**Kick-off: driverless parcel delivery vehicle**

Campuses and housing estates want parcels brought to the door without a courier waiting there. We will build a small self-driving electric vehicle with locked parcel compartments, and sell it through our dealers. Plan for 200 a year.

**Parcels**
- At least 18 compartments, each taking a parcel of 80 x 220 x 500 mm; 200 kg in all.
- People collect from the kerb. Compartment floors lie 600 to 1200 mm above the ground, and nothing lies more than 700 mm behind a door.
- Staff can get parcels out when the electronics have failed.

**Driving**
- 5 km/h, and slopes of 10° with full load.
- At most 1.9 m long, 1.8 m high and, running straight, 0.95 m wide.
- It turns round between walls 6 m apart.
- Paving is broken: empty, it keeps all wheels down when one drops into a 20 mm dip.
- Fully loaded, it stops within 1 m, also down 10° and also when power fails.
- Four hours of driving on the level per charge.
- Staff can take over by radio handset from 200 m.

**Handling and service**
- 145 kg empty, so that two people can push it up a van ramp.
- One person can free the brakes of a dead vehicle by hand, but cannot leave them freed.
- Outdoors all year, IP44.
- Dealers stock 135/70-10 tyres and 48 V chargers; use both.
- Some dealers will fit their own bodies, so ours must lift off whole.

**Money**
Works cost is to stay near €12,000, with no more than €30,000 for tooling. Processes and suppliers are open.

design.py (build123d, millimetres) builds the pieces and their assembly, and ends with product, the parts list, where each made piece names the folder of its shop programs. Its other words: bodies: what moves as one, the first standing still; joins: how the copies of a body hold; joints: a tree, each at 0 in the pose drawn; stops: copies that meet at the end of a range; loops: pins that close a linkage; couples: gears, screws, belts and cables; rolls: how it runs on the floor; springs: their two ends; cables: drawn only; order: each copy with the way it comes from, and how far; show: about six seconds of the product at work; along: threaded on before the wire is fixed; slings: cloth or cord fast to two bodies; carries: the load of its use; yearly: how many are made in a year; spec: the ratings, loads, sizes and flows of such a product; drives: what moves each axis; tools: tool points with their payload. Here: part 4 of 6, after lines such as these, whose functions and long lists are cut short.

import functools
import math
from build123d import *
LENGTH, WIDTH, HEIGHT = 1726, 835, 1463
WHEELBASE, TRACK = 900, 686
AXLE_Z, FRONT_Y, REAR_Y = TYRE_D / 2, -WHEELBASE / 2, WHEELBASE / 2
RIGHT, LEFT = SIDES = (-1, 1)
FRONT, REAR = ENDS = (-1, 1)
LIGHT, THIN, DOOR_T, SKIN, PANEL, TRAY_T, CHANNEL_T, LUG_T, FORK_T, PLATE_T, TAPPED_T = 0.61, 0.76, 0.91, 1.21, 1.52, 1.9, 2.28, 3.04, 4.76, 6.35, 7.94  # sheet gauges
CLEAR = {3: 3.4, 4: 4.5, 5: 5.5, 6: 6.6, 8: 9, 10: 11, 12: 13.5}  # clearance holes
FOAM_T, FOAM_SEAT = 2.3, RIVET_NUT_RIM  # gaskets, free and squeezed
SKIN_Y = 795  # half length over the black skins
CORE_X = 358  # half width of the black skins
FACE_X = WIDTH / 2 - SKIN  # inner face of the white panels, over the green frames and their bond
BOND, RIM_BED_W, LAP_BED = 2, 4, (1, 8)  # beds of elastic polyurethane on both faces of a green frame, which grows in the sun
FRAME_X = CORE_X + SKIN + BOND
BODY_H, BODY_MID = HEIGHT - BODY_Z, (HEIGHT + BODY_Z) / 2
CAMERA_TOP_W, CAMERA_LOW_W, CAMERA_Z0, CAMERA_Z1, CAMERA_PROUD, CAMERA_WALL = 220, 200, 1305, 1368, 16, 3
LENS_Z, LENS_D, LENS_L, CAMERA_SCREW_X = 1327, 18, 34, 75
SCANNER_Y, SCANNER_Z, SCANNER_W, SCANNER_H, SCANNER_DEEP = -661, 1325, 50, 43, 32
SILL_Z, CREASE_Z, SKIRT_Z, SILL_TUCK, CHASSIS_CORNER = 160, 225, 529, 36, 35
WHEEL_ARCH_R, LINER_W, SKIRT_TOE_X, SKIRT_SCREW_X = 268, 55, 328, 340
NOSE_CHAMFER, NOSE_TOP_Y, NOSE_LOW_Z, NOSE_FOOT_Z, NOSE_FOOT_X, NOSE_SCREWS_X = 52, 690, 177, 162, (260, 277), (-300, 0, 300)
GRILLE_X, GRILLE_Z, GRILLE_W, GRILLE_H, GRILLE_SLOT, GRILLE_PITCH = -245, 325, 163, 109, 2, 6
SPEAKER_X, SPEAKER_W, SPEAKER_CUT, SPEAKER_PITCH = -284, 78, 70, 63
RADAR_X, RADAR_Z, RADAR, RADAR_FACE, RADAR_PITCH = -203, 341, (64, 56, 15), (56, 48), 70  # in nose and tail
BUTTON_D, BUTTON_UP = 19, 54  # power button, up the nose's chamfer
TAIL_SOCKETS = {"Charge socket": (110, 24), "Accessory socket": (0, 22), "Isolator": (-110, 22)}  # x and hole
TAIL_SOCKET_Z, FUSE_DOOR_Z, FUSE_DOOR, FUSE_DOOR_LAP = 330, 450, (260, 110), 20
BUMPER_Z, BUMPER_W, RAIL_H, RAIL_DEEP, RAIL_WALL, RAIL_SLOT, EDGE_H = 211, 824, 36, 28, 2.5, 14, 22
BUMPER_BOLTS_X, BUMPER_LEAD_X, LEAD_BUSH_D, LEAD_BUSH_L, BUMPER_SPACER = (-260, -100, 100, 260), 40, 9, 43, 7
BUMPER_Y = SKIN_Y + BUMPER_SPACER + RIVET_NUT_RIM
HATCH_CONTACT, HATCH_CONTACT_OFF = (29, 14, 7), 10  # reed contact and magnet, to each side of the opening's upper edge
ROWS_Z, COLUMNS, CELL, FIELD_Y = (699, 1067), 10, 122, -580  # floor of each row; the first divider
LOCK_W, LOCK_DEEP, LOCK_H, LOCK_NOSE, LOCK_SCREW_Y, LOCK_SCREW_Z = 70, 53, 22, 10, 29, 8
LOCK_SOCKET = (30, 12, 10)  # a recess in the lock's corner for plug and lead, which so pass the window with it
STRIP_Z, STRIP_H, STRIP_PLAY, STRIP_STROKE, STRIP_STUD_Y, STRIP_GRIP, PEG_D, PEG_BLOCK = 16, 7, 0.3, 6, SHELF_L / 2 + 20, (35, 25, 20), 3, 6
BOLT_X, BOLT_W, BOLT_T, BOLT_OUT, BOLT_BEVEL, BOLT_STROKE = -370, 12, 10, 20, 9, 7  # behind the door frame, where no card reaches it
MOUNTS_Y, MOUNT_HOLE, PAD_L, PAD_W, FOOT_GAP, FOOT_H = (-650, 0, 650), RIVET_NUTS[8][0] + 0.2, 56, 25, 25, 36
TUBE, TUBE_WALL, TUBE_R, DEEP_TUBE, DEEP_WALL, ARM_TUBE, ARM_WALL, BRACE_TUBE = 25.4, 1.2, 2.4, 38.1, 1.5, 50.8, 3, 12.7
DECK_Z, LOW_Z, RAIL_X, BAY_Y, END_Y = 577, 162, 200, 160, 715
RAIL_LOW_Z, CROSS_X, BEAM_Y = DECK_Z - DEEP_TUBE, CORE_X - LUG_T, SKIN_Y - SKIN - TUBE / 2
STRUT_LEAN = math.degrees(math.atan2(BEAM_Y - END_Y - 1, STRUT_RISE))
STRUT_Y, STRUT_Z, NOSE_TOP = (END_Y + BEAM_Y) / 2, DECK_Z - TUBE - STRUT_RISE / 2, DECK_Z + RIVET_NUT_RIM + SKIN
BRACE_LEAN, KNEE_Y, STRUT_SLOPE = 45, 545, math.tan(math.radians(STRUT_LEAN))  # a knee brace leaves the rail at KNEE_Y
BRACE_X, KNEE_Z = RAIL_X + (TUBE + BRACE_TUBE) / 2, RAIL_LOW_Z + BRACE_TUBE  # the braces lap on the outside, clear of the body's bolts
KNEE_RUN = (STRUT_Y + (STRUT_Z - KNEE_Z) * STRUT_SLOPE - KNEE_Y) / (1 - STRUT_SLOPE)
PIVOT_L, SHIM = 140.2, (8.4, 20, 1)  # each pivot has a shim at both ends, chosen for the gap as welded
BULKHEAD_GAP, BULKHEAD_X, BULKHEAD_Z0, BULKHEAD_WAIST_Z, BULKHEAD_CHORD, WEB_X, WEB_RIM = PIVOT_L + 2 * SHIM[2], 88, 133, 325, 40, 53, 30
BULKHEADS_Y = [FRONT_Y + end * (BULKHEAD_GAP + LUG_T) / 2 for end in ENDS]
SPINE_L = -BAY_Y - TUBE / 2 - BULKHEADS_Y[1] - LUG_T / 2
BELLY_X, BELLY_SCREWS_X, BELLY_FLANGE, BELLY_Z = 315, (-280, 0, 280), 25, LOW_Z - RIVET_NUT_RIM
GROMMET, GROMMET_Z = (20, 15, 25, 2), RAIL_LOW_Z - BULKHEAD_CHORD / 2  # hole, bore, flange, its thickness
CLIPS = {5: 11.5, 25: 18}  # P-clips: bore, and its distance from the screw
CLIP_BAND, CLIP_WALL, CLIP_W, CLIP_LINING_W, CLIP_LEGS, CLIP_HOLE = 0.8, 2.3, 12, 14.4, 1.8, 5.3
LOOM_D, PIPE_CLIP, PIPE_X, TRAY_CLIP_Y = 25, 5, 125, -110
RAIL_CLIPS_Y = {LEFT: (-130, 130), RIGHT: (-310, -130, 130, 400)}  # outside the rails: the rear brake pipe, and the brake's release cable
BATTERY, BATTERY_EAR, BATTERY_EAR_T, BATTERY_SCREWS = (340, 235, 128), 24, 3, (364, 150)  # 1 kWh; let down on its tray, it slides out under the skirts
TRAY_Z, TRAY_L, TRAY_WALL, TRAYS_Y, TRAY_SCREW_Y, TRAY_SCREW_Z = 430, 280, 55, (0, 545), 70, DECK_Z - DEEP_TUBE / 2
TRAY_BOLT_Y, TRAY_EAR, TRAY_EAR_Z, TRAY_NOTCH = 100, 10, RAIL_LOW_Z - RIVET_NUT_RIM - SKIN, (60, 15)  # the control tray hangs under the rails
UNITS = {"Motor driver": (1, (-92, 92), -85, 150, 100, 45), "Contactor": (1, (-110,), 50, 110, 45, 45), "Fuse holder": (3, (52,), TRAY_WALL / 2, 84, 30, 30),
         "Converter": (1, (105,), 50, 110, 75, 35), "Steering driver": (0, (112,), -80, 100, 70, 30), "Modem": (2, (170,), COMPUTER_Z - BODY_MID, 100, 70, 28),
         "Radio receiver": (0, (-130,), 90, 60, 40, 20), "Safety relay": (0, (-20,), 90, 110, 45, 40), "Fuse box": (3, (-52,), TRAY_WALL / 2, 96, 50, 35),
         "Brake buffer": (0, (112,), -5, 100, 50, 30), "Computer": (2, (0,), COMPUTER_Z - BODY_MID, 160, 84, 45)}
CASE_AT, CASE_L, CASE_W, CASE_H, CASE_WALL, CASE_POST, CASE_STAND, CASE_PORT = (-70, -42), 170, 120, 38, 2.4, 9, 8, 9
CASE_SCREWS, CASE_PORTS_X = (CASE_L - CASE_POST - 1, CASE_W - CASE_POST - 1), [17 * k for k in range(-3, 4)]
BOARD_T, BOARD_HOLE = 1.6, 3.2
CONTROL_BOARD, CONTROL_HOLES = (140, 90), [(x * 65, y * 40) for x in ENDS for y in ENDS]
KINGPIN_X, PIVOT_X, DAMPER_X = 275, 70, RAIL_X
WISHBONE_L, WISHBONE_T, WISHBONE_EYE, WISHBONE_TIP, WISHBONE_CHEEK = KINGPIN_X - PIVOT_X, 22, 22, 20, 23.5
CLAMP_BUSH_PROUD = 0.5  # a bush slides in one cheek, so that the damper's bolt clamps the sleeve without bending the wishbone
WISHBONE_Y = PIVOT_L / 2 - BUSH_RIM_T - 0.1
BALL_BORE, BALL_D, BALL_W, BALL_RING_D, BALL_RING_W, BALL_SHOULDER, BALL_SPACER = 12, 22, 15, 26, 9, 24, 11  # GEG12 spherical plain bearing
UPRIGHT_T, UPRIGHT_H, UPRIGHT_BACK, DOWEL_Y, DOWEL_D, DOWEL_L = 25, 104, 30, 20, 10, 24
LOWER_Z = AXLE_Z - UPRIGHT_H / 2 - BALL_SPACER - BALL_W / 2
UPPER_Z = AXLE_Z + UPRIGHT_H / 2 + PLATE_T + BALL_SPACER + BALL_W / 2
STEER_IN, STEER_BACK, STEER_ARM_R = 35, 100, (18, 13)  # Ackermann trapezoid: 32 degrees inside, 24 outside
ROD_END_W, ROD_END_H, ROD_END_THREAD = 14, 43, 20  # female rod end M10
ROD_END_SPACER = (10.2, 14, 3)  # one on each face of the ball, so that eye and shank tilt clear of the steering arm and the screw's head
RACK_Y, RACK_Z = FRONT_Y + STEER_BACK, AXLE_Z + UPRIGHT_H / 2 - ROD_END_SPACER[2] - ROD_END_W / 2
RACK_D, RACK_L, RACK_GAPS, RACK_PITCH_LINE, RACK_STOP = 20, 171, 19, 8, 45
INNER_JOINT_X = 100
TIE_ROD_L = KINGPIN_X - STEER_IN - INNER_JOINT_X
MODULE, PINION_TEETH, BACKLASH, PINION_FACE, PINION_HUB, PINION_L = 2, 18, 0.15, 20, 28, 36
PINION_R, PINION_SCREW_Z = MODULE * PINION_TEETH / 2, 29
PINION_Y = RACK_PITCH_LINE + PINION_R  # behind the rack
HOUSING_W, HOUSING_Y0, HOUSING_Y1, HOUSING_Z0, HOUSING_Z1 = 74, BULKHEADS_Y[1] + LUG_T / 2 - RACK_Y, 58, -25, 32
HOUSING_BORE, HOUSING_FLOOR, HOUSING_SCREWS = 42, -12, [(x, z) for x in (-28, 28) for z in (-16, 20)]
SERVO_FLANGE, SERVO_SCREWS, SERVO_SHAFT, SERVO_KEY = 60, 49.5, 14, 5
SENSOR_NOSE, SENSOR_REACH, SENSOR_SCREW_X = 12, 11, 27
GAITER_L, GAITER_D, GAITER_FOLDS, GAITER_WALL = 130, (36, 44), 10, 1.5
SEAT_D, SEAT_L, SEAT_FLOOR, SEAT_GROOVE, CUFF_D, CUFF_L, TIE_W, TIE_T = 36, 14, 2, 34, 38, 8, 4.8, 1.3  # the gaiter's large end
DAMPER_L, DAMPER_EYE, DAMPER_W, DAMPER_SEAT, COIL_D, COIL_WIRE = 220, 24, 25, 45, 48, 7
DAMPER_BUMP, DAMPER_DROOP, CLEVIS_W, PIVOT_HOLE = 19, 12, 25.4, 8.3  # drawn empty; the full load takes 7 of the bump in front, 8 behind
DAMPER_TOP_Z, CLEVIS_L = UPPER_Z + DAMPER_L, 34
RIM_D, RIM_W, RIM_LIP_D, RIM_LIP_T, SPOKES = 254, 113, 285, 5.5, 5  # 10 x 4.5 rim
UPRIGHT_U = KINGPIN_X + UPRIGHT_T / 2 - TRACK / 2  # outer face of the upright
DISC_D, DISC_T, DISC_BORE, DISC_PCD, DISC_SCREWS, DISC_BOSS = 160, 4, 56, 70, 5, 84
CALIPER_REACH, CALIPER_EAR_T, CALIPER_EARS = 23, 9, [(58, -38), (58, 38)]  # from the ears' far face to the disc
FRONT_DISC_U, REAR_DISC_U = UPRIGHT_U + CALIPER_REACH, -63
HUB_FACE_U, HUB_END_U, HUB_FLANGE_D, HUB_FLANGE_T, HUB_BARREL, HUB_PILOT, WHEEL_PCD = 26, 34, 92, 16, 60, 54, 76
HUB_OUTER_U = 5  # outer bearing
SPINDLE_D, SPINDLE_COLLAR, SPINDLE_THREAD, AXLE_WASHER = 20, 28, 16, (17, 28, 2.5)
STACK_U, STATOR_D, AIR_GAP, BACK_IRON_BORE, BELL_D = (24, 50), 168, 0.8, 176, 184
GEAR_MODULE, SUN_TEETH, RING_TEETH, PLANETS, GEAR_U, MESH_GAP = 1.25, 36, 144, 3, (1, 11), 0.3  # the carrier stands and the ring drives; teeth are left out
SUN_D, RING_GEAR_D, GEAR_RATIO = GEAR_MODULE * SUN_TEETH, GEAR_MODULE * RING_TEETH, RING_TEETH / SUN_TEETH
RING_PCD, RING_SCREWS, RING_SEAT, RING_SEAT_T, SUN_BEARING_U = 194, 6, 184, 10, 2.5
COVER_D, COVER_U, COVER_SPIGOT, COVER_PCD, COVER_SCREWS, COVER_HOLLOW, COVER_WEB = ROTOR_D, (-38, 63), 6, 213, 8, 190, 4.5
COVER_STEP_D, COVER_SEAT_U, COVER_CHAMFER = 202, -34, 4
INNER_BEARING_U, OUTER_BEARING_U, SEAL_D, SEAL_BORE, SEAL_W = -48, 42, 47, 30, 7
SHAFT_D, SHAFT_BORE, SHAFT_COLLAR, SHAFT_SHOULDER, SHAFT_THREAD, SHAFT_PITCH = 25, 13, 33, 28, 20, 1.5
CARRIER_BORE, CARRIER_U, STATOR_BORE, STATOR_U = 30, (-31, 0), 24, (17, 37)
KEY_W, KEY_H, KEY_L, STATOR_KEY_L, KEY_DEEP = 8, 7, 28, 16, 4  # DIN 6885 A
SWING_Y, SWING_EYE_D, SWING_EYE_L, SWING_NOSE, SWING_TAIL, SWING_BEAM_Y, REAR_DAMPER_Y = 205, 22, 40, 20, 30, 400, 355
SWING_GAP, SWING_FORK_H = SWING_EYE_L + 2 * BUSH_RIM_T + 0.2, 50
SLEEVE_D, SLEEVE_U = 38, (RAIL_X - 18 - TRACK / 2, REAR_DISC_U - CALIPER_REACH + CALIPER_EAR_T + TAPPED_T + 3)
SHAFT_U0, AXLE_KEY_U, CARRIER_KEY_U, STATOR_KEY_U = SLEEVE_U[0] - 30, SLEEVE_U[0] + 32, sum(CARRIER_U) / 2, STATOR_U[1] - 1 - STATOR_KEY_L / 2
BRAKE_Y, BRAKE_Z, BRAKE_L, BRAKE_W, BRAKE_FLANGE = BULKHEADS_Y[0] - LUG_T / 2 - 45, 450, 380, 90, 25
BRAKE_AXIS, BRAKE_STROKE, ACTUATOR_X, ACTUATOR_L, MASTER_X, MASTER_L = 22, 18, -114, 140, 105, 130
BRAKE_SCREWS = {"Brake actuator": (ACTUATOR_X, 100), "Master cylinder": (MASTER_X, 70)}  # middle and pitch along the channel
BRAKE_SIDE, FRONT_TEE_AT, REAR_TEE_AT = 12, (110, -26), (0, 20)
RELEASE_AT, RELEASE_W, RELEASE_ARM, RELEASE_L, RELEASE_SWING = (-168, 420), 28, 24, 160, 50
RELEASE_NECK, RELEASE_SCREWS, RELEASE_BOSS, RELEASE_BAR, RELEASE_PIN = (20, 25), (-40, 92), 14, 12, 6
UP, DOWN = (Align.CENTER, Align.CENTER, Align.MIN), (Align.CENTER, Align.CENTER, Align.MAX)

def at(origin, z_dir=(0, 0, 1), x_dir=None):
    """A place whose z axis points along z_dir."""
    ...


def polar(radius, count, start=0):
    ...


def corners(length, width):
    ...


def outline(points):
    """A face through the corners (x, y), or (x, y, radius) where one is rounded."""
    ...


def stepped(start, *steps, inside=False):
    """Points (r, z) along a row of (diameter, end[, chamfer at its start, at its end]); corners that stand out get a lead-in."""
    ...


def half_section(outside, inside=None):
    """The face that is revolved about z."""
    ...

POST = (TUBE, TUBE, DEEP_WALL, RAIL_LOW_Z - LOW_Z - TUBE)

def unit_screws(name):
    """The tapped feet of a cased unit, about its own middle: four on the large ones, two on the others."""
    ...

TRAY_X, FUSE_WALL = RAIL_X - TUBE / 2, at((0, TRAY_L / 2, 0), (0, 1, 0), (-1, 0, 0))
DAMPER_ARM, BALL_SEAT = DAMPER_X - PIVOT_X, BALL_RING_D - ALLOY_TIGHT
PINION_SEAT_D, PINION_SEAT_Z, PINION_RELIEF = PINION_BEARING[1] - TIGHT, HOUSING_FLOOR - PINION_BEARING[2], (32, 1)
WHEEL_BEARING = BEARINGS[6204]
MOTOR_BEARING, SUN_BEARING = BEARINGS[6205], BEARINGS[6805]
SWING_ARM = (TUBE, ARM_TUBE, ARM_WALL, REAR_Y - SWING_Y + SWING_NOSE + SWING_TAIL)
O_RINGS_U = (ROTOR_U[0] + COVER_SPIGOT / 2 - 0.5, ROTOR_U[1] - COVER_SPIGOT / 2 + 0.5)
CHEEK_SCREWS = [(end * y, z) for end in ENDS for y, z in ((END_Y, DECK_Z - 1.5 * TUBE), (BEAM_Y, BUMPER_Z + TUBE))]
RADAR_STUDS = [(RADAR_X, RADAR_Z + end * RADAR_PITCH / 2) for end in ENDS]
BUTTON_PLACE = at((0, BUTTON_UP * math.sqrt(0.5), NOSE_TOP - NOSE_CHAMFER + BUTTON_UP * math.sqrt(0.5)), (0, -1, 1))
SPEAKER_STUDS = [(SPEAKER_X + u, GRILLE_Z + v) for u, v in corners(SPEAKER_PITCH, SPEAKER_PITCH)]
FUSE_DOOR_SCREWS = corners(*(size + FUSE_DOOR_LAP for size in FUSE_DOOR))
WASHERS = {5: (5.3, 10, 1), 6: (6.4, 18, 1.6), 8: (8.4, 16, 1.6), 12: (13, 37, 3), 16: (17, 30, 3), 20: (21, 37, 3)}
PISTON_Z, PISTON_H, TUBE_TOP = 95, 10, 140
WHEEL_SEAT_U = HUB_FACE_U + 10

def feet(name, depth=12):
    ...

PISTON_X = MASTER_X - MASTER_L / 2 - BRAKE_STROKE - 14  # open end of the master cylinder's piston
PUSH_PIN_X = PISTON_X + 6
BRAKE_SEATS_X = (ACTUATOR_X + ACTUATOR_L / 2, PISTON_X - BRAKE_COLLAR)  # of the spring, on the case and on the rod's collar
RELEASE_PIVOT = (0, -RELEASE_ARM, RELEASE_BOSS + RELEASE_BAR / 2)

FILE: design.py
def make_hatch_contact():
    """The reed and its magnet have the same case."""
    with BuildPart() as case:
        Box(*HATCH_CONTACT, align=UP)
        fillet(case.edges().filter_by(Axis.Z), 2)
    return case.part


def make_speaker():
    with BuildPart() as speaker:
        with BuildSketch():
            RectangleRounded(SPEAKER_W, SPEAKER_W, 7)
            with GridLocations(SPEAKER_PITCH, SPEAKER_PITCH, 2, 2):
                Circle(2, mode=Mode.SUBTRACT)
        extrude(amount=2)
        revolve(half_section([(SPEAKER_CUT / 2 + 1, 2), (27, 20), (25, 20), (25, 32)]), Axis.Z)
        Cone(SPEAKER_CUT / 2 - 2, 10, 15, align=UP, mode=Mode.SUBTRACT)
    return speaker.part


def make_radar():
    """Its case stands on z = 0, inside the sheet, and its face fills the sheet's window."""
    with BuildPart() as radar:
        with BuildSketch():
            RectangleRounded(*RADAR[:2], 4)
        extrude(amount=RADAR[2])
        with BuildSketch():
            RectangleRounded(*RADAR_FACE, 3)
        extrude(amount=0.2 - SKIN)
        with BuildSketch():
            SlotCenterToCenter(RADAR_PITCH, 11, rotation=90)
            with GridLocations(0, RADAR_PITCH, 1, 2):
                Circle(CLEAR[3] / 2, mode=Mode.SUBTRACT)
        extrude(amount=2)
    return radar.part


def make_contact_edge():
    tip, neck, foot = LENGTH / 2 - BUMPER_Y, RAIL_SLOT / 2 - 0.3, RAIL_DEEP - RAIL_WALL
    half = [(foot - 3, neck + 5), (foot, neck + 5), (foot, neck), (RAIL_DEEP, neck), (RAIL_DEEP, EDGE_H / 2), (tip, EDGE_H / 2 - 2, 8)]
    with BuildPart() as edge:
        extrude(Plane.YZ * outline(half + [(p[0], -p[1], *p[2:]) for p in reversed(half)]), BUMPER_W / 2, both=True)
        with Locations((0, (RAIL_DEEP + tip) / 2, 0)):
            Box(BUMPER_W - 8, tip - RAIL_DEEP - 10, EDGE_H - 10, mode=Mode.SUBTRACT)  # switching chamber
    return edge.part


def make_camera():
    with BuildPart() as camera:
        revolve(half_section(stepped(CAMERA_PROUD - LENS_L, (LENS_D, CAMERA_PROUD, 1, 0), (LENS_D + 4, CAMERA_PROUD + 1.5, 0, 1))), Axis.Z)
        with Locations((0, 0, CAMERA_PROUD - 4)):
            Sphere(8)
    return camera.part


def make_scanner():
    with BuildPart() as scanner:
        with BuildSketch():
            RectangleRounded(SCANNER_W, SCANNER_H, 2)
        extrude(amount=SKIN)
        Box(SCANNER_W + 20, SCANNER_H + 20, SCANNER_DEEP, align=DOWN)
    return scanner.part


LOCK_X, PEG_L = SKIN - FACE_X, 3  # the header's inner face


def make_lock_case():
    """Motor lock: it stands on z = 0 with its tapped face on x = 0; its nose hangs behind the door frame and guides the bolt."""
    with BuildPart() as case:
        Box(LOCK_DEEP, LOCK_W, LOCK_H, align=(Align.MIN, Align.CENTER, Align.MIN))
        chamfer(case.edges().filter_by(Axis.Y).group_by(Axis.Z)[0].sort_by(Axis.X)[0], 1.5)
        with Locations((BOLT_X - LOCK_X, 0, 0)):
            Box(BOLT_T + 5, BOLT_W + 10, LOCK_NOSE, align=DOWN)
        for z, width, height in ((-LOCK_NOSE, BOLT_W, LOCK_NOSE + 8), (8, BOLT_W + 4, 4 + BOLT_STROKE)):
            with Locations((BOLT_X - LOCK_X, 0, z)):
                Box(BOLT_T + 0.2, width + 0.2, height, align=UP, mode=Mode.SUBTRACT)
        with Locations([at((0, end * LOCK_SCREW_Y, LOCK_SCREW_Z), (1, 0, 0)) for end in ENDS]):
            Cylinder(2, 11, align=UP, mode=Mode.SUBTRACT)
        with Locations((0, LOCK_W / 2, LOCK_H)):
            Box(*LOCK_SOCKET, align=(Align.MIN, Align.MAX, Align.MAX), mode=Mode.SUBTRACT)
        with Locations((0, 0, STRIP_Z)):  # the strip's groove
            Box(2 * (PANEL + STRIP_PLAY), LOCK_W, STRIP_H + 2 * STRIP_PLAY, mode=Mode.SUBTRACT)
        for x, size in ((0, PEG_D), (PEG_L, PEG_BLOCK)):
            with Locations((x, STRIP_STROKE / 2, STRIP_Z)):
                Box(PEG_BLOCK + 0.2, size + STRIP_STROKE + 0.1, size + 0.2, align=(Align.MIN, Align.CENTER, Align.CENTER), mode=Mode.SUBTRACT)
    return case.part


def make_lock_peg():
    """The lock's manual release: pushed along y, it draws the bolt without the motor."""
    with BuildPart() as peg:
        with Locations(at((0.1, 0, STRIP_Z), (1, 0, 0))):
            Cylinder(PEG_D / 2, PEG_L, align=UP)
            with Locations((0, 0, PEG_L)):
                Box(PEG_BLOCK, PEG_BLOCK, PEG_BLOCK, align=UP)
        chamfer(peg.edges().sort_by(Axis.X)[0], 0.3)
    return peg.part


def make_lock_bolt():
    """Bevelled toward the door, so that the closing striker lifts it."""
    with BuildPart() as bolt:
        section = [(BOLT_T / 2, -BOLT_OUT), (BOLT_T / 2, 8), (-BOLT_T / 2, 8), (-BOLT_T / 2, BOLT_BEVEL - BOLT_OUT), (BOLT_BEVEL - BOLT_T / 2, -BOLT_OUT)]
        extrude(Plane.XZ * outline(section), BOLT_W / 2, both=True)
        with Locations((0, 0, 8)):
            Box(BOLT_T, BOLT_W + 4, 4, align=UP)
    return bolt.part


# ================================================================ where each copy goes, and in which order

PLACES, BODIES, JOINS = {}, {"frame": []}, []
JOINTS, LOOPS, COUPLES, STOPS, SPRINGS, GAITERS, DRIVES, WHEELS = [], [], [], [], [], [], [], []
SIDE_NAME = {RIGHT: "right", LEFT: "left"}
X, Y, Z = (1, 0, 0), (0, 1, 0), (0, 0, 1)
AHEAD, BELOW, KERB = (0, -1, 0), (0, 0, -1), (RIGHT, 0, 0)
TURNED = Rot(0, 180, 0)


def xyz(vector):
    return [round(v, 3) + 0 for v in vector]


def axis_of(place, sign=1):
    return xyz(Plane(place).z_dir * sign)


def on_side(s, x, y=0, z=0):
    """A place on one flank: z points outward and y up."""
    return at((s * x, y, z), (s, 0, 0), (0, s, 0))


def at_end(end, y=SKIN_Y, z=0):
    """A place on the nose, or turned round on the tail."""
    return at((0, end * y, z), Z, (-end, 0, 0))


def listed(piece, place, body):
    """Enters one copy and returns its name."""
    PLACES.setdefault(piece, []).append(place)
    name = f"{piece}-{len(PLACES[piece])}"
    BODIES.setdefault(body, []).append(name)
    return name


class Bench:
    """The steps that build one group; its copies belong to the bench's body unless a step names another."""

    def __init__(self, name, body="frame"):
        self.name, self.body, self.steps = name, body, []

    def step(self, names, way, travel):
        move = {"path": [xyz(leg) for leg in way]} if isinstance(way[0], (tuple, list)) else {"from": xyz(way), "travel": travel}
        self.steps.append({"put": names, **(move if self.steps else {})})

    def fit(self, piece, *places, way=None, travel=60, body=None, **joins):
        """Copies come along their own z axis unless a way is given; weld=, glue=, press= name what they are joined to."""
        names, batches = [listed(piece, place, body or self.body) for place in places], {}
        for name, place in zip(names, places):
            batches.setdefault(tuple(way or axis_of(place)), []).append(name)
            JOINS.extend([name, other, kind] for kind, others in joins.items() for other in others)
        for heading, batch in batches.items():
            self.step(batch, heading, travel)
        return names

    def unit(self, *parts, way, travel=60, **joins):
        """The parts (piece, place, body) of one bought unit; the joins are those of the first."""
        names = [listed(piece, place, body or self.body) for piece, place, body in parts]
        JOINS.extend([names[0], other, kind] for kind, others in joins.items() for other in others)
        self.step(names, way, travel)
        return names

    def lay(self, piece, place, how, **joins):
        """A band or a bead that is tied or poured where it lies."""
        name = listed(piece, place, self.body)
        JOINS.extend([name, other, kind] for kind, others in joins.items() for other in others)
        self.steps.append({"put": [name], "in_place": how})
        return [name]

    def mount(self, group, way, travel=60):
        self.steps.append({"group": group.name, "steps": group.steps})
        self.step([f"@{group.name}"], way, travel)


def joint(name, kind, on, where, axis, **more):
    JOINTS.append({"name": name, "type": kind, "on": on, "moves": name, "at": xyz(where), "axis": xyz(axis), **more})


def bolted(bench, bolt, d, place, grip, body=None):
    """A bolt through a stack whose middle is place, and its lock nut."""
    bench.fit(bolt, place * Pos(0, 0, grip / 2), travel=grip + 14, body=body)
    bench.fit(f"Lock nut M{d}", place * TURNED * Pos(0, 0, grip / 2), travel=20, body=body)


def panel_part(bench, piece, place, d, way=None, t=SKIN):
    bench.fit(piece, place)
    bench.fit(f"Panel nut M{d}", place * TURNED * Pos(0, 0, t), way=way)


def p_clip(bench, name, place):
    bench.unit((f"{name} band", place, None), (f"{name} lining", place, None), way=axis_of(place))


LOOM_PLACE = at((0, BAY_Y, DECK_Z - TUBE), BELOW)


def welded_frame(line):
    """MIG welded in a jig; the patterns for body, control tray and belly tray are then drilled through templates, and it is powder coated."""
    top = DECK_Z - TUBE / 2
    rails = line.fit("Frame rail", *(at((s * RAIL_X, 0, DECK_Z - DEEP_TUBE / 2), Z, Y) for s in SIDES))
    for s, rail in zip(SIDES, rails):
        line.fit("Rail sleeve", *(Pos(s * RAIL_X, y, RAIL_LOW_Z) for y in MOUNTS_Y), weld=[rail])
    line.fit("Rail tie", *(Pos(0, end * BAY_Y, top) for end in ENDS), weld=rails)
    lean, (run, rise), crosses = math.radians(STRUT_LEAN), polar(1, 1, BRACE_LEAN)[0], {}
    for end in ENDS:
        cross = crosses[end] = line.fit("End cross tube", at_end(end, END_Y, top), weld=rails)
        struts = line.fit("End strut", *(at((s * RAIL_X, end * STRUT_Y, STRUT_Z), (end, 0, 0), (0, -end * math.sin(lean), math.cos(lean))) for s in SIDES), way=(0, end, 0), weld=cross)
        for s, rail, strut in zip(SIDES, rails, struts):
            middle = (s * BRACE_X, end * (KNEE_Y + KNEE_RUN / 2), KNEE_Z - KNEE_RUN / 2)
            line.fit("Knee brace", at(middle, (-end, 0, 0), (0, -end * run, rise)), way=(s, 0, 0), weld=[rail, strut])
        beam = line.fit("Bumper beam", at_end(end, BEAM_Y, BUMPER_Z), way=BELOW, weld=struts)
        line.fit("Beam sleeve", *(at_end(end, BEAM_Y, BUMPER_Z) * at((x, TUBE / 2, 0), AHEAD) for x in BUMPER_BOLTS_X), weld=beam)
        for tube_name, y, z, up in ((cross, END_Y, top, -1), (beam, BEAM_Y, BUMPER_Z, 1)):
            line.fit("End tab", *(at((s * CROSS_X, end * y, z), (s, 0, 0), (0, s * up, 0)) for s in SIDES), weld=tube_name)
    posts, low = {}, {}
    for end in ENDS:
        posts[end] = [line.fit("Bay post", at((s * RAIL_X, end * BAY_Y, RAIL_LOW_Z - POST[3] / 2), X, Z), way=BELOW, weld=[rail])[0] for s, rail in zip(SIDES, rails)]
        low[end] = line.fit("Low cross tube", Pos(0, end * BAY_Y, LOW_Z + TUBE / 2), way=BELOW, weld=posts[end])
    bulkheads = line.fit("Bulkhead", *(at((0, y, 0), AHEAD) for y in BULKHEADS_Y), way=BELOW, weld=rails)
    line.fit("Bulkhead web", *(on_side(s, WEB_X, FRONT_Y, (BULKHEAD_Z0 + BULKHEAD_WAIST_Z) / 2) for s in SIDES), weld=bulkheads)
    line.fit("Spine", *(at((s * WEB_X, -BAY_Y - TUBE / 2 - SPINE_L / 2, LOW_Z + TUBE / 2), Z, Y) for s in SIDES), way=BELOW, weld=[bulkheads[1], *low[FRONT]])
    line.fit("Brake channel", Pos(0, BRAKE_Y, BRAKE_Z), way=((0, -20, 0), (0, 0, -400)), weld=bulkheads[:1])
    for s, rail, front_post, post in zip(SIDES, rails, *posts.values()):
        line.fit("Bay brace", at((s * BRACE_X, 0, AXLE_Z + BAY_Y - BRACE_TUBE), X, (0, -run, rise)), way=(s, 0, 0), weld=[front_post, post])
        line.fit("Damper fork", at((s * DAMPER_X, FRONT_Y, RAIL_LOW_Z), Z, Y), Pos(s * DAMPER_X, REAR_DAMPER_Y, RAIL_LOW_Z), way=(s, 0, 0), weld=[rail])
        line.fit("Swing fork", at((s * RAIL_X, BAY_Y + TUBE / 2, AXLE_Z), AHEAD), way=(s, 0, 0), weld=[post])
    for end in ENDS:
        line.fit("Rivet nut M6", *(at((x, end * BAY_Y, LOW_Z), BELOW) for x in BELLY_SCREWS_X), crimp=low[end])
        line.fit("Rivet nut M6", *(Pos(x, end * END_Y, DECK_Z) for x in NOSE_SCREWS_X), crimp=crosses[end])
    for s, rail in zip(SIDES, rails):
        line.fit("Rivet nut M6", *(at((s * RAIL_X, TRAYS_Y[0] + end * TRAY_BOLT_Y, RAIL_LOW_Z), BELOW) for end in ENDS), crimp=[rail])
        clips = [at((s * (RAIL_X + TUBE / 2), y, TRAY_SCREW_Z - CLIPS[PIPE_CLIP]), (s, 0, 0), Z) for y in RAIL_CLIPS_Y[s]]
        for clip in clips:
            p_clip(line, "Pipe clip", clip)
        line.fit("Tapping screw 4.8x13", *(clip * Pos(CLIPS[PIPE_CLIP], 0, CLIP_LEGS) for clip in clips))
    for y, bulkhead in zip(BULKHEADS_Y, bulkheads):
        line.fit("Grommet", at((0, y - LUG_T / 2, GROMMET_Z), AHEAD), travel=20, snap=[bulkhead])
    p_clip(line, "Loom clip", LOOM_PLACE)
    line.fit("Tapping screw 4.8x13", LOOM_PLACE * Pos(CLIPS[LOOM_D], 0, CLIP_LEGS))


def coil_over(line, name, foot, arm, way):
    """Hangs a damper in its fork under the rail; its lower eye is bolted to the arm afterward."""
    body, rod, pin = f"{name} damper", f"{name} damper rod", xyz(Plane(foot).x_dir)
    tube_name, rod_name, spring = line.unit(("Damper body", foot, body), ("Damper rod", foot, rod), ("Damper spring", foot, body), way=way, travel=200)
    eye = foot.position
    bolted(line, "Bolt M8x45", 8, at(eye + (0, 0, DAMPER_L), pin), CLEVIS_W + 2 * LUG_T)
    joint(body, "hinge", arm, eye, pin)  # the bolts clamp the eyes' sleeves, and the eyes turn on their rubber bushes
    joint(rod, "slide", body, eye + (0, 0, PISTON_Z), Z, range=[-DAMPER_BUMP, DAMPER_DROOP])
    LOOPS.append({"between": [rod, "frame"], "at": xyz(eye + (0, 0, DAMPER_L)), "axis": pin})
    SPRINGS.append({"copy": spring, "from": [body, xyz(eye + (0, 0, DAMPER_SEAT))], "to": [rod, xyz(eye + (0, 0, DAMPER_L - DAMPER_SEAT))]})
    return [rod_name, tube_name]


def sprung(name, where, axis, reach, damper):
    """The hinge of a sprung arm; the damper, reach from the pivot, ends its travel."""
    foot, top = (math.hypot(reach, z - where[2]) for z in (UPPER_Z, DAMPER_TOP_Z))  # from the pivot to each eye
    spread = lambda length: math.degrees(math.acos((foot ** 2 + top ** 2 - length ** 2) / (2 * foot * top)))
    travel = [round(spread(DAMPER_L) - spread(DAMPER_L - stroke), 2) for stroke in (-DAMPER_DROOP, DAMPER_BUMP)]
    joint(name, "hinge", "frame", where, axis, range=travel)
    STOPS.extend({"joint": name, "at": end, "between": damper} for end in travel)


RACK_TRAVEL, RACK_PER_DEGREE = 43.5, math.radians(PINION_R)


def steering_gear(line):
    origin = Pos(0, RACK_Y, RACK_Z)
    gear = Bench("steering gear")
    housing = gear.fit("Rack housing", origin)
    bearing(gear, 6805, origin * Pos(0, PINION_Y, PINION_SEAT_Z), "steering", way=Z, press=housing)
    cuffs = [origin * at((s * (HOUSING_W / 2 + SEAT_FLOOR), 0, 0), (s, 0, 0)) for s in SIDES]
    seats = gear.fit("Gaiter seat", *(cuff * Pos(0, 0, -SEAT_FLOOR) for cuff in cuffs), glue=housing)  # on sealant
    gear.fit("Rack bush", *cuffs, press=housing)
    rack = gear.fit("Rack", origin * at((0, 0, 0), X, BELOW), travel=RACK_L, body="rack")
    flange, pinion_place = origin * Pos(0, PINION_Y, HOUSING_Z1), origin * at((0, PINION_Y, -PINION_FACE / 2), Z, Y)
    servo = Bench("steering servo", "steering")
    motor = servo.unit(("Steering servo", flange, "frame"), ("Servo shaft", flange * Rot(0, 0, 90), None), way=Z)
    pinion = servo.fit("Pinion", pinion_place, way=BELOW)
    servo.fit("Set screw M5x6, thread lock", pinion_place * at((-SERVO_SHAFT / 2 - 6, 0, PINION_SCREW_Z), (-1, 0, 0)))
    servo.fit("Sensor magnet", pinion_place * TURNED, glue=motor[1:])
    gear.mount(servo, Z)
    gear.fit("Screw M5x16, thread lock", *(flange * Pos(x, y, 8) for x, y in corners(SERVO_SCREWS, SERVO_SCREWS)), travel=200)
    sensor = origin * Pos(0, PINION_Y, HOUSING_Z0)
    gear.fit("Steering angle sensor", sensor, way=BELOW)
    gear.fit("Button screw M4x10, thread lock", *(sensor * at((s * SENSOR_SCREW_X, 0, -4), BELOW) for s in SIDES))
    for s, cuff, seat in zip(SIDES, cuffs, seats):
        out, name = (s, 0, 0), f"{SIDE_NAME[s]} tie rod"
        inner, outer = origin * at((s * INNER_JOINT_X, 0, 0), out), origin * at((s * (KINGPIN_X - STEER_IN), 0, 0), Z, out)
        gear.unit(("Inner joint socket", inner, "rack"), ("Tie rod", inner, name), way=out)  # its stud is thread-locked
        gaiter, = gear.fit("Rack gaiter", cuff, travel=TIE_ROD_L + GAITER_L, clamp=[seat])  # the small cuff's band is left out
        gear.lay("Gaiter tie", cuff * Pos(0, 0, (CUFF_L - 1) / 2), "tied", tie=[gaiter])
        GAITERS.append([gaiter, "frame", name])
        gear.fit("Jam nut M10", inner * Pos(0, 0, TIE_ROD_L - ROD_END_H - 5), body=name)
        gear.unit(("Rod end", outer, name), ("Rod end ball", outer, f"{SIDE_NAME[s]} knuckle"), way=out)
        joint(name, "ball", "rack", inner.position, out, range=[-25, 25])
        LOOPS.append({"between": [name, f"{SIDE_NAME[s]} knuckle"], "type": "ball", "at": xyz(outer.position)})
    line.mount(gear, ((0, 60, 0), (700, 0, 0)))
    line.fit("Screw M6x12, thread lock", *(at((x, BULKHEADS_Y[1] - LUG_T / 2, RACK_Z + z), AHEAD) for x, z in HOUSING_SCREWS), travel=30)
    joint("steering", "hinge", "frame", flange.position, Z, range=[round(s * RACK_TRAVEL / RACK_PER_DEGREE) for s in SIDES])
    joint("rack", "slide", "frame", origin.position, X, range=[-RACK_STOP, RACK_STOP])  # the driver turns back short of these stops
    DRIVES.append({"joint": "steering", "by": motor, "rated": 14, "peak": 40, "speed": 360})  # 100 W, 3000 rpm, 50:1
    COUPLES.append({"follows": "rack", "drive": "steering", "ratio": RACK_PER_DEGREE, "between": rack + pinion})


def wheel_place(s, end):
    """z points outward; x points to the caliper."""
    return at((s * TRACK / 2, end * WHEELBASE / 2, AXLE_Z), (s, 0, 0), (0, end, 0))


def bearing(bench, size, place, inner_body, **joins):
    return bench.unit((f"Bearing {size} outer ring", place, None), (f"Bearing {size} inner ring", place, inner_body), **joins)

def brake_disc(bench, place, body):
    bench.fit("Brake disc", place, way=axis_of(place, -1), travel=130, body=body)
    bench.fit("Button screw M6x16, thread lock", *(place * Pos(x, y) * TURNED for x, y in polar(DISC_PCD / 2, DISC_SCREWS, 180)), body=body)


def front_corner(line, s):
    side, out, inward = SIDE_NAME[s], (s, 0, 0), (-s, 0, 0)
    knuckle, wheel, hub_place = f"{side} knuckle", f"{side} front wheel", wheel_place(s, FRONT)
    on_axle = lambda u, x=0, y=0: hub_place * Pos(x, y, u)
    kingpin = lambda z, y=0: Vector(s * KINGPIN_X, FRONT_Y + y, z)
    foot = at((s * DAMPER_X, FRONT_Y, UPPER_Z), Z, Y)
    damper = coil_over(line, f"{side} front", foot, f"{side} upper arm", out)
    for level, z, way in (("upper", UPPER_Z, ((0, 0, -30), (s * 300, 0, 0))), ("lower", LOWER_Z, out)):
        arm, pivot = Bench(f"{side} {level} wishbone", f"{side} {level} arm"), Vector(s * PIVOT_X, FRONT_Y, z)
        wishbone = arm.fit("Wishbone", at(pivot, BELOW, out))  # the wheel's load presses the ball joint against its shoulder
        arm.fit("Pivot bush", *(at(pivot + (0, end * WISHBONE_Y, 0), (0, end, 0)) for end in ENDS), press=wishbone)
        arm.unit(("Ball joint ring", Pos(kingpin(z)), None), ("Ball joint ball", Pos(kingpin(z)), knuckle), way=BELOW, press=wishbone)
        arm.fit("Pivot pin", at(pivot - (0, PIVOT_L / 2, 0), Y), travel=PIVOT_L + 10, body="frame")
        line.mount(arm, way, 300)
        line.fit("Pivot shim", *(at(pivot + (0, end * PIVOT_L / 2, 0), (0, end, 0)) for end in ENDS), way=out)
        line.fit("Screw M8x20, thread lock", *(at(pivot + (0, end * (BULKHEAD_GAP / 2 + LUG_T), 0), (0, end, 0)) for end in ENDS), travel=30)
    eye = at(foot.position, (0, -s, 0))  # z points to the cheek with the bush
    for piece, place in (("Clamp bush", eye * Pos(0, 0, DAMPER_W / 2)), ("Washer M8", eye * TURNED * Pos(0, 0, WISHBONE_CHEEK)),
                         ("Bolt M8x60", eye * TURNED * Pos(0, 0, WISHBONE_CHEEK + WASHERS[8][2])), ("Lock nut M8", eye * Pos(0, 0, WISHBONE_CHEEK + CLAMP_BUSH_PROUD))):
        line.fit(piece, place, travel=62, body=f"{side} upper arm")

    corner, hub = Bench(knuckle, knuckle), Bench(f"{side} front hub", wheel)
    corner.fit("Upright", on_axle(UPRIGHT_U - UPRIGHT_T / 2))
    corner.fit("Spindle", hub_place)
    corner.fit("Washer M16", on_axle(UPRIGHT_U - UPRIGHT_T) * TURNED)
    corner.fit("Lock nut M16", on_axle(UPRIGHT_U - UPRIGHT_T - WASHERS[16][2]) * TURNED)
    deck = AXLE_Z + UPRIGHT_H / 2 + PLATE_T
    corner.fit("Dowel 10x24", Pos(kingpin(deck - DOWEL_L, DOWEL_Y)), press=[f"Upright-{len(PLACES['Upright'])}"])
    corner.fit("Steering arm", at(kingpin(deck - PLATE_T / 2), (0, 0, s), out), way=Z)
    body = hub.fit("Front hub", hub_place)
    bearing(hub, 6204, on_axle(FRONT_DISC_U), knuckle, way=inward, press=body)
    hub.fit("Hub spacer", on_axle(FRONT_DISC_U + WHEEL_BEARING[2]), body=knuckle)
    bearing(hub, 6204, on_axle(HUB_OUTER_U), knuckle, way=out, press=body)
    brake_disc(hub, on_axle(FRONT_DISC_U), wheel)
    corner.mount(hub, out, 90)
    corner.fit("Axle washer", on_axle(HUB_OUTER_U + WHEEL_BEARING[2]))
    corner.fit("Lock nut M16", on_axle(HUB_OUTER_U + WHEEL_BEARING[2] + AXLE_WASHER[2]))
    corner.fit("Front caliper", on_axle(FRONT_DISC_U), way=AHEAD)
    corner.fit("Screw M8x35, thread lock", *(on_axle(UPRIGHT_U - UPRIGHT_T, x, y) * TURNED for x, y in CALIPER_EARS))
    balls = [at(kingpin(z), (0, 0, up)) for z, up in ((LOWER_Z, -1), (UPPER_Z, 1))]
    for ball in balls:
        line.fit("Ball spacer", ball * Pos(0, 0, -BALL_W / 2 - BALL_SPACER), way=(tuple(axis_of(ball, -20)), (s * 100, 0, 0)), body=knuckle)
    line.mount(corner, out, 150)
    line.fit("Screw M12x50, thread lock", balls[0] * Pos(0, 0, BALL_W / 2), body=knuckle)
    line.fit("Ball spacer", balls[1] * Pos(0, 0, BALL_W / 2 + BALL_SPACER) * TURNED, way=Z, travel=80, body=knuckle)
    for piece, z in (("Safety washer", BALL_SPACER), ("Screw M12x65, thread lock", BALL_SPACER + WASHERS[12][2])):
        line.fit(piece, balls[1] * Pos(0, 0, BALL_W / 2 + z), travel=80, body=knuckle)
    stud = Vector(s * (KINGPIN_X - STEER_IN), RACK_Y, RACK_Z)
    line.fit("Rod end spacer", Pos(stud + (0, 0, ROD_END_W / 2)), way=Y, body=knuckle)
    line.fit("Rod end spacer", at(stud - (0, 0, ROD_END_W / 2), BELOW), body=knuckle)
    line.fit("Screw M10x40", at(stud - (0, 0, ROD_END_W / 2 + ROD_END_SPACER[2]), BELOW), body=knuckle)
    line.fit("Lock nut M10", Pos(stud.X, stud.Y, deck), body=knuckle)

    sprung(f"{side} upper arm", (s * PIVOT_X, FRONT_Y, UPPER_Z), (0, -s, 0), DAMPER_ARM, damper)
    joint(f"{side} lower arm", "hinge", "frame", (s * PIVOT_X, FRONT_Y, LOWER_Z), (0, -s, 0))
    joint(knuckle, "ball", f"{side} upper arm", kingpin(UPPER_Z), Z, range={"tilt": [-12, 12], "lean": [-12, 12], "turn": [-36, 36]})
    LOOPS.append({"between": [knuckle, f"{side} lower arm"], "type": "ball", "at": xyz(kingpin(LOWER_Z))})
    joint(wheel, "hinge", knuckle, hub_place.position, X)


def front_wheel(line, s):
    wheel, place = f"{SIDE_NAME[s]} front wheel", wheel_place(s, FRONT)
    _, tyre = line.unit(("Front rim", place, wheel), ("Front tyre", place, wheel), way=(s, 0, 0), travel=160)
    line.fit("Screw M8x25, thread lock", *(place * Pos(x, y, WHEEL_SEAT_U) for x, y in polar(WHEEL_PCD / 2, SPOKES, 180)), body=wheel)
    WHEELS.append([wheel, tyre])


def hub_motor(s):
    wheel, place, out, inward = f"{SIDE_NAME[s]} rear wheel", wheel_place(s, REAR), (s, 0, 0), (-s, 0, 0)
    on_axle = lambda u, x=0, y=0: place * Pos(x, y, u)
    motor = Bench(f"{SIDE_NAME[s]} hub motor", "rear beam")
    shaft = motor.fit("Motor shaft", place)
    motor.fit("Key 8x7x28", on_axle(CARRIER_KEY_U, CARRIER_BORE / 2 - KEY_DEEP), way=Y)
    inner, outer = (Bench(f"{SIDE_NAME[s]} {level} motor cover", wheel) for level in ("inner", "outer"))
    cover = inner.fit("Inner cover", place)
    inner.fit("Shaft seal", on_axle(INNER_BEARING_U - SEAL_W - 1), press=cover)
    bearing(inner, 6205, on_axle(INNER_BEARING_U), "rear beam", way=out, press=cover)
    inner.fit("Cover O-ring", on_axle(O_RINGS_U[0]))
    motor.mount(inner, inward, 170)
    motor.fit("Seal sleeve", on_axle(SLEEVE_U[1]), way=inward, travel=140, glue=shaft)  # retaining compound, so that no water passes under it
    _, tyre = motor.unit(("Rotor rim", place, wheel), ("Rear tyre", place, wheel), way=out, travel=140)
    rotor = f"{SIDE_NAME[s]} rotor"
    _, ring_gear = motor.unit(("Planet carrier", place, None), ("Ring gear", place, wheel), way=out, travel=110, press=shaft)
    motor.fit("Screw M4x20, thread lock", *(on_axle(GEAR_U[1], x, y) for x, y in polar(RING_PCD / 2, RING_SCREWS)), travel=90, body=wheel)
    # The sun stands on the anvil while bell and bearings are pressed home; the finished rotor then slides onto the axle and into the planets.
    bell = Bench(rotor, rotor)
    sun, = bell.fit("Sun gear", place)
    _, magnets = bell.unit(("Back iron", place, None), ("Rotor magnets", place, None), way=out, press=[sun])
    for k in range(2):
        bearing(bell, 6805, on_axle(SUN_BEARING_U + k * SUN_BEARING[2]), "rear beam", way=out, press=[sun])
    motor.mount(bell, out, 80)
    motor.fit("Key 8x7x16", on_axle(STATOR_KEY_U, STATOR_BORE / 2 - KEY_DEEP), way=((0, 10, 0), (s * 60, 0, 0)))
    stator, *_ = motor.unit(("Stator core", place, None), ("End winding", on_axle(STACK_U[1]), None), ("End winding", on_axle(STACK_U[0]) * TURNED, None), way=out, travel=80, press=shaft)
    cover = outer.fit("Outer cover", place)
    bearing(outer, 6204, on_axle(OUTER_BEARING_U), "rear beam", way=inward, press=cover)
    outer.fit("Cover O-ring", on_axle(O_RINGS_U[1]), way=inward)
    motor.mount(outer, out)
    motor.fit("Screw M5x90, thread lock", *(on_axle(COVER_SEAT_U, x, y) * TURNED for x, y in polar(COVER_PCD / 2, COVER_SCREWS)), travel=130, body=wheel)
    brake_disc(motor, on_axle(REAR_DISC_U), wheel)
    motor.fit("Key 8x7x28", on_axle(AXLE_KEY_U, SHAFT_D / 2 - KEY_DEEP), way=Y)
    motor.fit("Axle plug", on_axle(SHAFT_U0), way=inward, press=shaft)
    joint(wheel, "hinge", "rear beam", place.position, X)
    joint(rotor, "hinge", "rear beam", on_axle(SUN_BEARING_U + SUN_BEARING[2]).position, X)
    COUPLES.append({"follows": rotor, "drive": wheel, "ratio": -GEAR_RATIO, "between": [sun, ring_gear], "unit": True})
    # 5 km/h. Laden, 10 degrees take 74 N m a wheel. The motor gives 20 N m at 241 rpm: 17 kPa of shear in the gap, 7.5 A/mm2, 110 W in the hot copper, 640 W in all.
    # It has the spring brake and the caliper's parking motor.
    DRIVES.append({"joint": wheel, "by": [stator, magnets], "rated": 77, "peak": 154, "speed": 362, "brake": True})
    WHEELS.append([wheel, tyre])
    return motor


def rear_axle(line):
    """The beam is MIG welded in a jig; its eyes and sleeves are reamed in line afterward."""
    beam = Bench("trailing beam", "rear beam")
    cross = beam.fit("Swing beam", Pos(0, SWING_BEAM_Y, AXLE_Z))
    eyes, plate_u = [], REAR_DISC_U - CALIPER_REACH + CALIPER_EAR_T
    for s in SIDES:
        out, x = (s, 0, 0), s * RAIL_X
        arm = beam.fit("Swing arm", at((x, SWING_Y - SWING_NOSE + SWING_ARM[3] / 2, AXLE_Z), Z, Y), way=out, weld=cross)
        eyes += beam.fit("Swing eye", at((x - s * SWING_EYE_L / 2, SWING_Y, AXLE_Z), out), weld=arm)
        sleeve = beam.fit("Axle sleeve", wheel_place(s, REAR) * Pos(0, 0, SLEEVE_U[0]), weld=arm)
        beam.fit("Caliper plate", wheel_place(s, REAR) * Pos(0, 0, plate_u), weld=sleeve)
        beam.fit("Damper lug", *(at((x + w * TUBE / 2, REAR_DAMPER_Y, UPPER_Z), (w, 0, 0), (0, w, 0)) for w in SIDES), way=Z, weld=arm)
    for s, eye in zip(SIDES, eyes):
        pivot = at((s * RAIL_X, SWING_Y, AXLE_Z), (s, 0, 0))
        beam.fit("Pivot bush", *(pivot * turn * Pos(0, 0, SWING_EYE_L / 2) for turn in (Location(), TURNED)), press=[eye])
        beam.fit("Swing sleeve", pivot * Pos(0, 0, -SWING_GAP / 2), body="frame")
    line.mount(beam, ((0, 60, 0), (0, 0, -200)))
    for s in SIDES:
        pivot = at((s * RAIL_X, SWING_Y, AXLE_Z), (s, 0, 0))
        line.fit("Pivot shim", *(pivot * turn * Pos(0, 0, SWING_GAP / 2) for turn in (Location(), TURNED)), way=BELOW)
        bolted(line, "Bolt M8x65", 8, pivot, SWING_GAP + 2 * (SHIM[2] + FORK_T))
    dampers = [coil_over(line, f"{SIDE_NAME[s]} rear", Pos(s * DAMPER_X, REAR_DAMPER_Y, UPPER_Z), "rear beam", ((0, 80, 0), (s * 200, 0, 0))) for s in SIDES]
    for s in SIDES:
        bolted(line, "Bolt M8x45", 8, at((s * DAMPER_X, REAR_DAMPER_Y, UPPER_Z), X), CLEVIS_W + 2 * LUG_T, "rear beam")
    sprung("rear beam", (0, SWING_Y, AXLE_Z), X, REAR_DAMPER_Y - SWING_Y, dampers[0])
    for s in SIDES:
        place = wheel_place(s, REAR)
        line.mount(hub_motor(s), (s, 0, 0), 220)
        line.fit("Washer M20", place * Pos(0, 0, SLEEVE_U[0]) * TURNED, body="rear beam")
        line.fit("Lock nut M20", place * Pos(0, 0, SLEEVE_U[0] - WASHERS[20][2]) * TURNED, body="rear beam")
        line.fit("Rear caliper", place * Pos(0, 0, REAR_DISC_U), way=((0, 26, 0), (-s * 90, 0, 0), (0, 0, -200)), body="rear beam")
        line.fit("Screw M8x20, thread lock", *(place * Pos(x, y, REAR_DISC_U - CALIPER_REACH) * TURNED for x, y in CALIPER_EARS), travel=30, body="rear beam")


def brake_actuator(line):
    """A spring applies all four brakes. The motor holds them off, or meters them, through a clutch that the safety relay feeds; drawn released."""
    bed = Pos(0, BRAKE_Y + BRAKE_SIDE, BRAKE_Z)
    push = lambda x: bed * at((x, 0, BRAKE_AXIS), X)
    under = lambda x, y=0: bed * at((x, y, -CHANNEL_T), BELOW)
    screws = lambda name: [under(BRAKE_SCREWS[name][0] + x) for x, _, _ in feet(name)[0]]
    *actuator, spring = line.unit(("Brake actuator", bed * Pos(ACTUATOR_X, 0, 0), None), ("Actuator rod", push(ACTUATOR_X), "brake"), ("Actuator spring", push(BRAKE_SEATS_X[0]), None),
                                  way=((0, -70, 0), (20, 0, 0), (0, 0, 200)))
    SPRINGS.append({"copy": spring, "from": ["frame", xyz(push(BRAKE_SEATS_X[0]).position)], "to": ["brake", xyz(push(BRAKE_SEATS_X[1]).position)]})
    line.fit("Screw M6x12, thread lock", *screws("Brake actuator"))
    _, piston = line.unit(("Master cylinder", bed * Pos(MASTER_X, 0, 0), None), ("Master piston", push(PISTON_X), "brake"), way=((15, 0, 0), (0, 0, 200)))
    line.fit("Screw M6x12, thread lock", *screws("Master cylinder"))
    line.fit("Dowel 4x14", bed * at((PUSH_PIN_X, 7, BRAKE_AXIS), AHEAD), body="brake", press=[piston])
    line.fit("Brake tee", Pos(FRONT_TEE_AT[0], BRAKE_Y + FRONT_TEE_AT[1], BRAKE_Z), travel=150)
    line.fit("Screw M6x12, thread lock", under(FRONT_TEE_AT[0], FRONT_TEE_AT[1] - BRAKE_SIDE))
    joint("brake", "slide", "frame", push(PISTON_X).position, X, range=[0, BRAKE_STROKE])
    DRIVES.append({"joint": "brake", "by": actuator, "rated": 800, "peak": 1200, "speed": 60})


FACE_PLACE, BACK_PLACE = (at((0, end * SKIN_Y, BODY_MID), (0, end, 0), (-end, 0, 0)) for end in ENDS)
CASE_PLACE = Pos(*CASE_AT, TRAY_Z + SKIN)


def unit_places(name):
    index, xs, y = UNITS[name][:3]
    ground = [*(Pos(0, middle, TRAY_Z + SKIN) for middle in TRAYS_Y), BACK_PLACE * Pos(0, 0, -SKIN) * TURNED, Pos(0, TRAYS_Y[1], TRAY_Z) * FUSE_WALL][index]
    return [ground * Pos(x, y) for x in xs]


def cased_units(bench, index):
    for name in (name for name, unit in UNITS.items() if unit[0] == index):
        bench.fit(name, *unit_places(name), travel=150)
        bench.fit("Button screw M4x10, thread lock", *(place * at((x, y, -SKIN), BELOW) for place in unit_places(name) for x, y in unit_screws(name)))


def electrics(line):
    under = lambda place, x=0, y=0: place * at((x, y, -SKIN), BELOW)
    for index, piece in enumerate(("Control tray", "Power tray")):
        tray = Bench(piece.lower())
        tray.fit(piece, Pos(0, TRAYS_Y[index], TRAY_Z))
        for ground in (3, 1) if index else (0,):
            cased_units(tray, ground)
        if index:
            tee = at((REAR_TEE_AT[0], TRAYS_Y[index] + REAR_TEE_AT[1], TRAY_Z), BELOW)  # it hangs underneath, so that its hoses pass no edge
            tray.fit("Brake tee", tee)
            tray.fit("Screw M6x12, thread lock", under(tee), travel=150)
            clip = at((0, TRAYS_Y[index] + TRAY_CLIP_Y, TRAY_Z), BELOW)
            p_clip(tray, "Pipe clip", clip)
            tray.fit("Button screw M4x10, thread lock", clip * Pos(CLIPS[PIPE_CLIP], 0, CLIP_LEGS))
            tray.fit("Lock nut M4", under(clip, CLIPS[PIPE_CLIP]))
            line.mount(tray, ((0, -30, 0), (0, 0, 210)))
            line.fit("Tapping screw 4.8x13", *(at((s * (TRAY_X - SKIN), TRAYS_Y[index] + end * TRAY_SCREW_Y, TRAY_SCREW_Z), (-s, 0, 0)) for s in SIDES for end in ENDS))
        else:
            board = CASE_PLACE * Pos(0, 0, CASE_WALL + CASE_STAND)
            case = tray.fit("Control case", CASE_PLACE, travel=150)
            for end, seal in zip(ENDS, ("Front cable seal", "Rear cable seal")):
                tray.fit(seal, CASE_PLACE * at((0, end * CASE_W / 2, CASE_H), (0, end, 0), (-end, 0, 0)), way=Z, travel=150, glue=case)
            tray.fit("Tapping screw 2.9x9.5", *(under(CASE_PLACE, x, y) for x, y in corners(*CASE_SCREWS)))
            tray.fit("Control board", board, travel=150)
            tray.fit("Tapping screw 2.9x9.5", *(board * Pos(x, y, BOARD_T) for x, y in CONTROL_HOLES), travel=150)
            tray.fit("Lid gasket", CASE_PLACE * Pos(0, 0, CASE_H), travel=150)
            tray.fit("Control lid", CASE_PLACE * Pos(0, 0, CASE_H + FOAM_SEAT), travel=150)
            tray.fit("Tapping screw 2.9x9.5", *(CASE_PLACE * Pos(x, y, CASE_H + FOAM_SEAT + PANEL) for x, y in corners(*CASE_SCREWS)), travel=150)
            line.mount(tray, BELOW, 420)
            line.fit("Flange bolt M6x20", *(at((x, TRAYS_Y[index] + y, TRAY_EAR_Z), BELOW) for x, y in corners(2 * RAIL_X, 2 * TRAY_BOLT_Y)))


def battery_bay(line):
    bay = Bench("battery bay")
    tray = bay.fit("Belly tray", Pos(0, 0, BELLY_Z))
    bay.fit("Clinch nut M6", *(at((x, y, BELLY_Z - TRAY_T), BELOW) for x, y in corners(*BATTERY_SCREWS)), press=tray)
    bay.fit("Battery", Pos(0, 0, BELLY_Z))
    bay.fit("Screw M6x12, thread lock", *(Pos(x, y, BELLY_Z + BATTERY_EAR_T) for x, y in corners(*BATTERY_SCREWS)), travel=170)
    line.mount(bay, BELOW, 200)
    line.fit("Flange bolt M6x20", *(at((x, end * BAY_Y, BELLY_Z - TRAY_T), BELOW) for x in BELLY_SCREWS_X for end in ENDS))


def brake_release(module, place):
    """Frees all brakes of a dead vehicle for as long as it is pulled, so that nobody can leave it to roll away; its switch keeps the drives off."""
    pivot, name = place * Pos(RELEASE_PIVOT), "brake release"
    parts = module.unit(("Release bracket", place, None), ("Release lever", pivot, name), way=axis_of(place))
    for piece, depth in (("Large washer M6", SKIN), ("Button screw M6x16, thread lock", SKIN + WASHERS[6][2])):
        module.fit(piece, *(place * Pos(0, y, -depth) * TURNED for y in RELEASE_SCREWS), travel=120)
    joint(name, "hinge", "frame", pivot.position, Plane(place).x_dir, range=[0, RELEASE_SWING], holds_by="hand")
    STOPS.extend({"joint": name, "at": angle, "between": parts[::-1]} for angle in (0, RELEASE_SWING))


def end_module(line, end):
    """Nose or tail, with its bumper; with the top bolts slackened, both come off under the body. Trims are bonded with thin acrylic tape."""
    place, out = at_end(end), (0, end, 0)
    outside = lambda x, z, y=0: place * at((x, y, z), AHEAD)
    module = Bench("nose" if end == FRONT else "tail")
    cover = module.fit(module.name.capitalize(), place)
    for piece, spot, studs in (("Radar", (RADAR_X, RADAR_Z), RADAR_STUDS), ("Speaker", (SPEAKER_X, GRILLE_Z), SPEAKER_STUDS))[:2 if end == FRONT else 1]:
        module.fit("Stud M3x10", *(outside(x, z) * TURNED for x, z in studs), way=out, press=cover)
        module.fit(piece, outside(*spot, SKIN) * TURNED, travel=120)
        module.fit("Lock nut M3", *(outside(x, z, SKIN + 2) * TURNED for x, z in studs), travel=120)
    if end == FRONT:
        for piece, spot in (("Speaker grille", (GRILLE_X, GRILLE_Z)), ("Nose stripe", (0, 0)), ("Nose fascia", (0, 0))):
            module.fit(piece, outside(*spot), glue=cover)
        panel_part(module, "Power button", place * BUTTON_PLACE, BUTTON_D)
    else:
        for piece, (x, d) in TAIL_SOCKETS.items():
            panel_part(module, piece, outside(-x, TAIL_SOCKET_Z), d)
        module.fit("Clinch nut M6", *(outside(x, FUSE_DOOR_Z + z, SKIN) * TURNED for x, z in FUSE_DOOR_SCREWS), press=cover)
        module.fit("Fuse door", outside(0, FUSE_DOOR_Z))
        module.fit("Button screw M6x10, thread lock", *(outside(x, FUSE_DOOR_Z + z, -SKIN) for x, z in FUSE_DOOR_SCREWS))
        brake_release(module, outside(-RELEASE_AT[0], RELEASE_AT[1]))
    line.mount(module, out, 130)
    line.fit("Flange bolt M6x20", *(Pos(x, end * END_Y, NOSE_TOP) for x in NOSE_SCREWS_X))
    line.fit("Bumper spacer", *(outside(x, BUMPER_Z) for x in BUMPER_BOLTS_X))
    bumper, stand_off = Bench(f"{module.name} bumper"), BUMPER_Y - SKIN_Y
    rail_place = place * Pos(0, -stand_off, BUMPER_Z) * Rot(0, 0, 180)
    rail = bumper.fit("Bumper rail", rail_place)
    bumper.fit("Rivet nut M6", *(outside(x, BUMPER_Z, -stand_off) * TURNED for x in BUMPER_BOLTS_X), crimp=rail)
    bumper.fit("Lead bush", outside(BUMPER_LEAD_X, BUMPER_Z, -stand_off - RAIL_WALL) * TURNED, glue=rail)
    bumper.fit("Contact edge", rail_place, way=X, travel=BUMPER_W + 10, glue=rail)
    line.mount(bumper, out)
    line.fit("Button screw M6x50, thread lock", *(outside(x, BUMPER_Z, SKIN + TUBE) * TURNED for x in BUMPER_BOLTS_X), travel=55)


def side_module(line, s):
    """Liners are tacked to the skirts by TIG; frame and skirts are bonded with elastic polyurethane."""
    module = Bench(f"{SIDE_NAME[s]} side")
    cheek = module.fit("Chassis cheek", on_side(s, CORE_X))
    module.fit("Clinch nut M6", *(on_side(s, CORE_X + SKIN, y, z) for y, z in CHEEK_SCREWS), press=cheek)
    bed = module.lay("Chassis rim bed", on_side(s, CORE_X + SKIN), "poured", glue=cheek)
    frame = module.fit("Chassis frame trim", on_side(s, FRAME_X), glue=bed)
    bed = module.lay("Skirt bed", on_side(s, FACE_X - BOND), "poured", glue=frame)
    for hand, piece in ((1, "Skirt A"), (-1, "Skirt B")):
        half = Bench(f"{SIDE_NAME[s]} {piece.lower()}")
        panel = half.fit(piece, on_side(s, FACE_X), glue=bed)
        half.fit("Arch liner", on_side(s, FACE_X, s * hand * WHEELBASE / 2, CREASE_Z), way=(-s, 0, 0), travel=100, weld=panel)
        module.mount(half, (s, 0, 0), 110)
    line.mount(module, (s, 0, 0), 130)
    for y, z in CHEEK_SCREWS:
        for piece, lift in (("Large washer M6", 0), ("Button screw M6x16, thread lock", WASHERS[6][2])):
            line.fit(piece, on_side(s, CROSS_X - lift, y, z) * TURNED, way=((-s * 25, 0, 0), (0, math.copysign(END_Y - 10, y) - y, 0), (0, 0, -z)))
    line.fit("Tapping screw 4.8x13", *(at((s * SKIRT_SCREW_X, end * BAY_Y, LOW_Z - SKIN), BELOW) for end in ENDS))


DOORS = [(f"door {row * COLUMNS + k + 1}", f"lock {row * COLUMNS + k + 1}", z, k) for row, z in enumerate(ROWS_Z) for k in range(COLUMNS)]


def edge_angles(bench, place, skin, t):
    """Inside the roof or the floor, whose outer face is that place."""
    for s in SIDES:
        bench.fit("Edge angle", place * at((s * CORE_X, 0, -t), Z, (s, 0, 0)), way=xyz(Plane(place).x_dir * s), weld=skin)
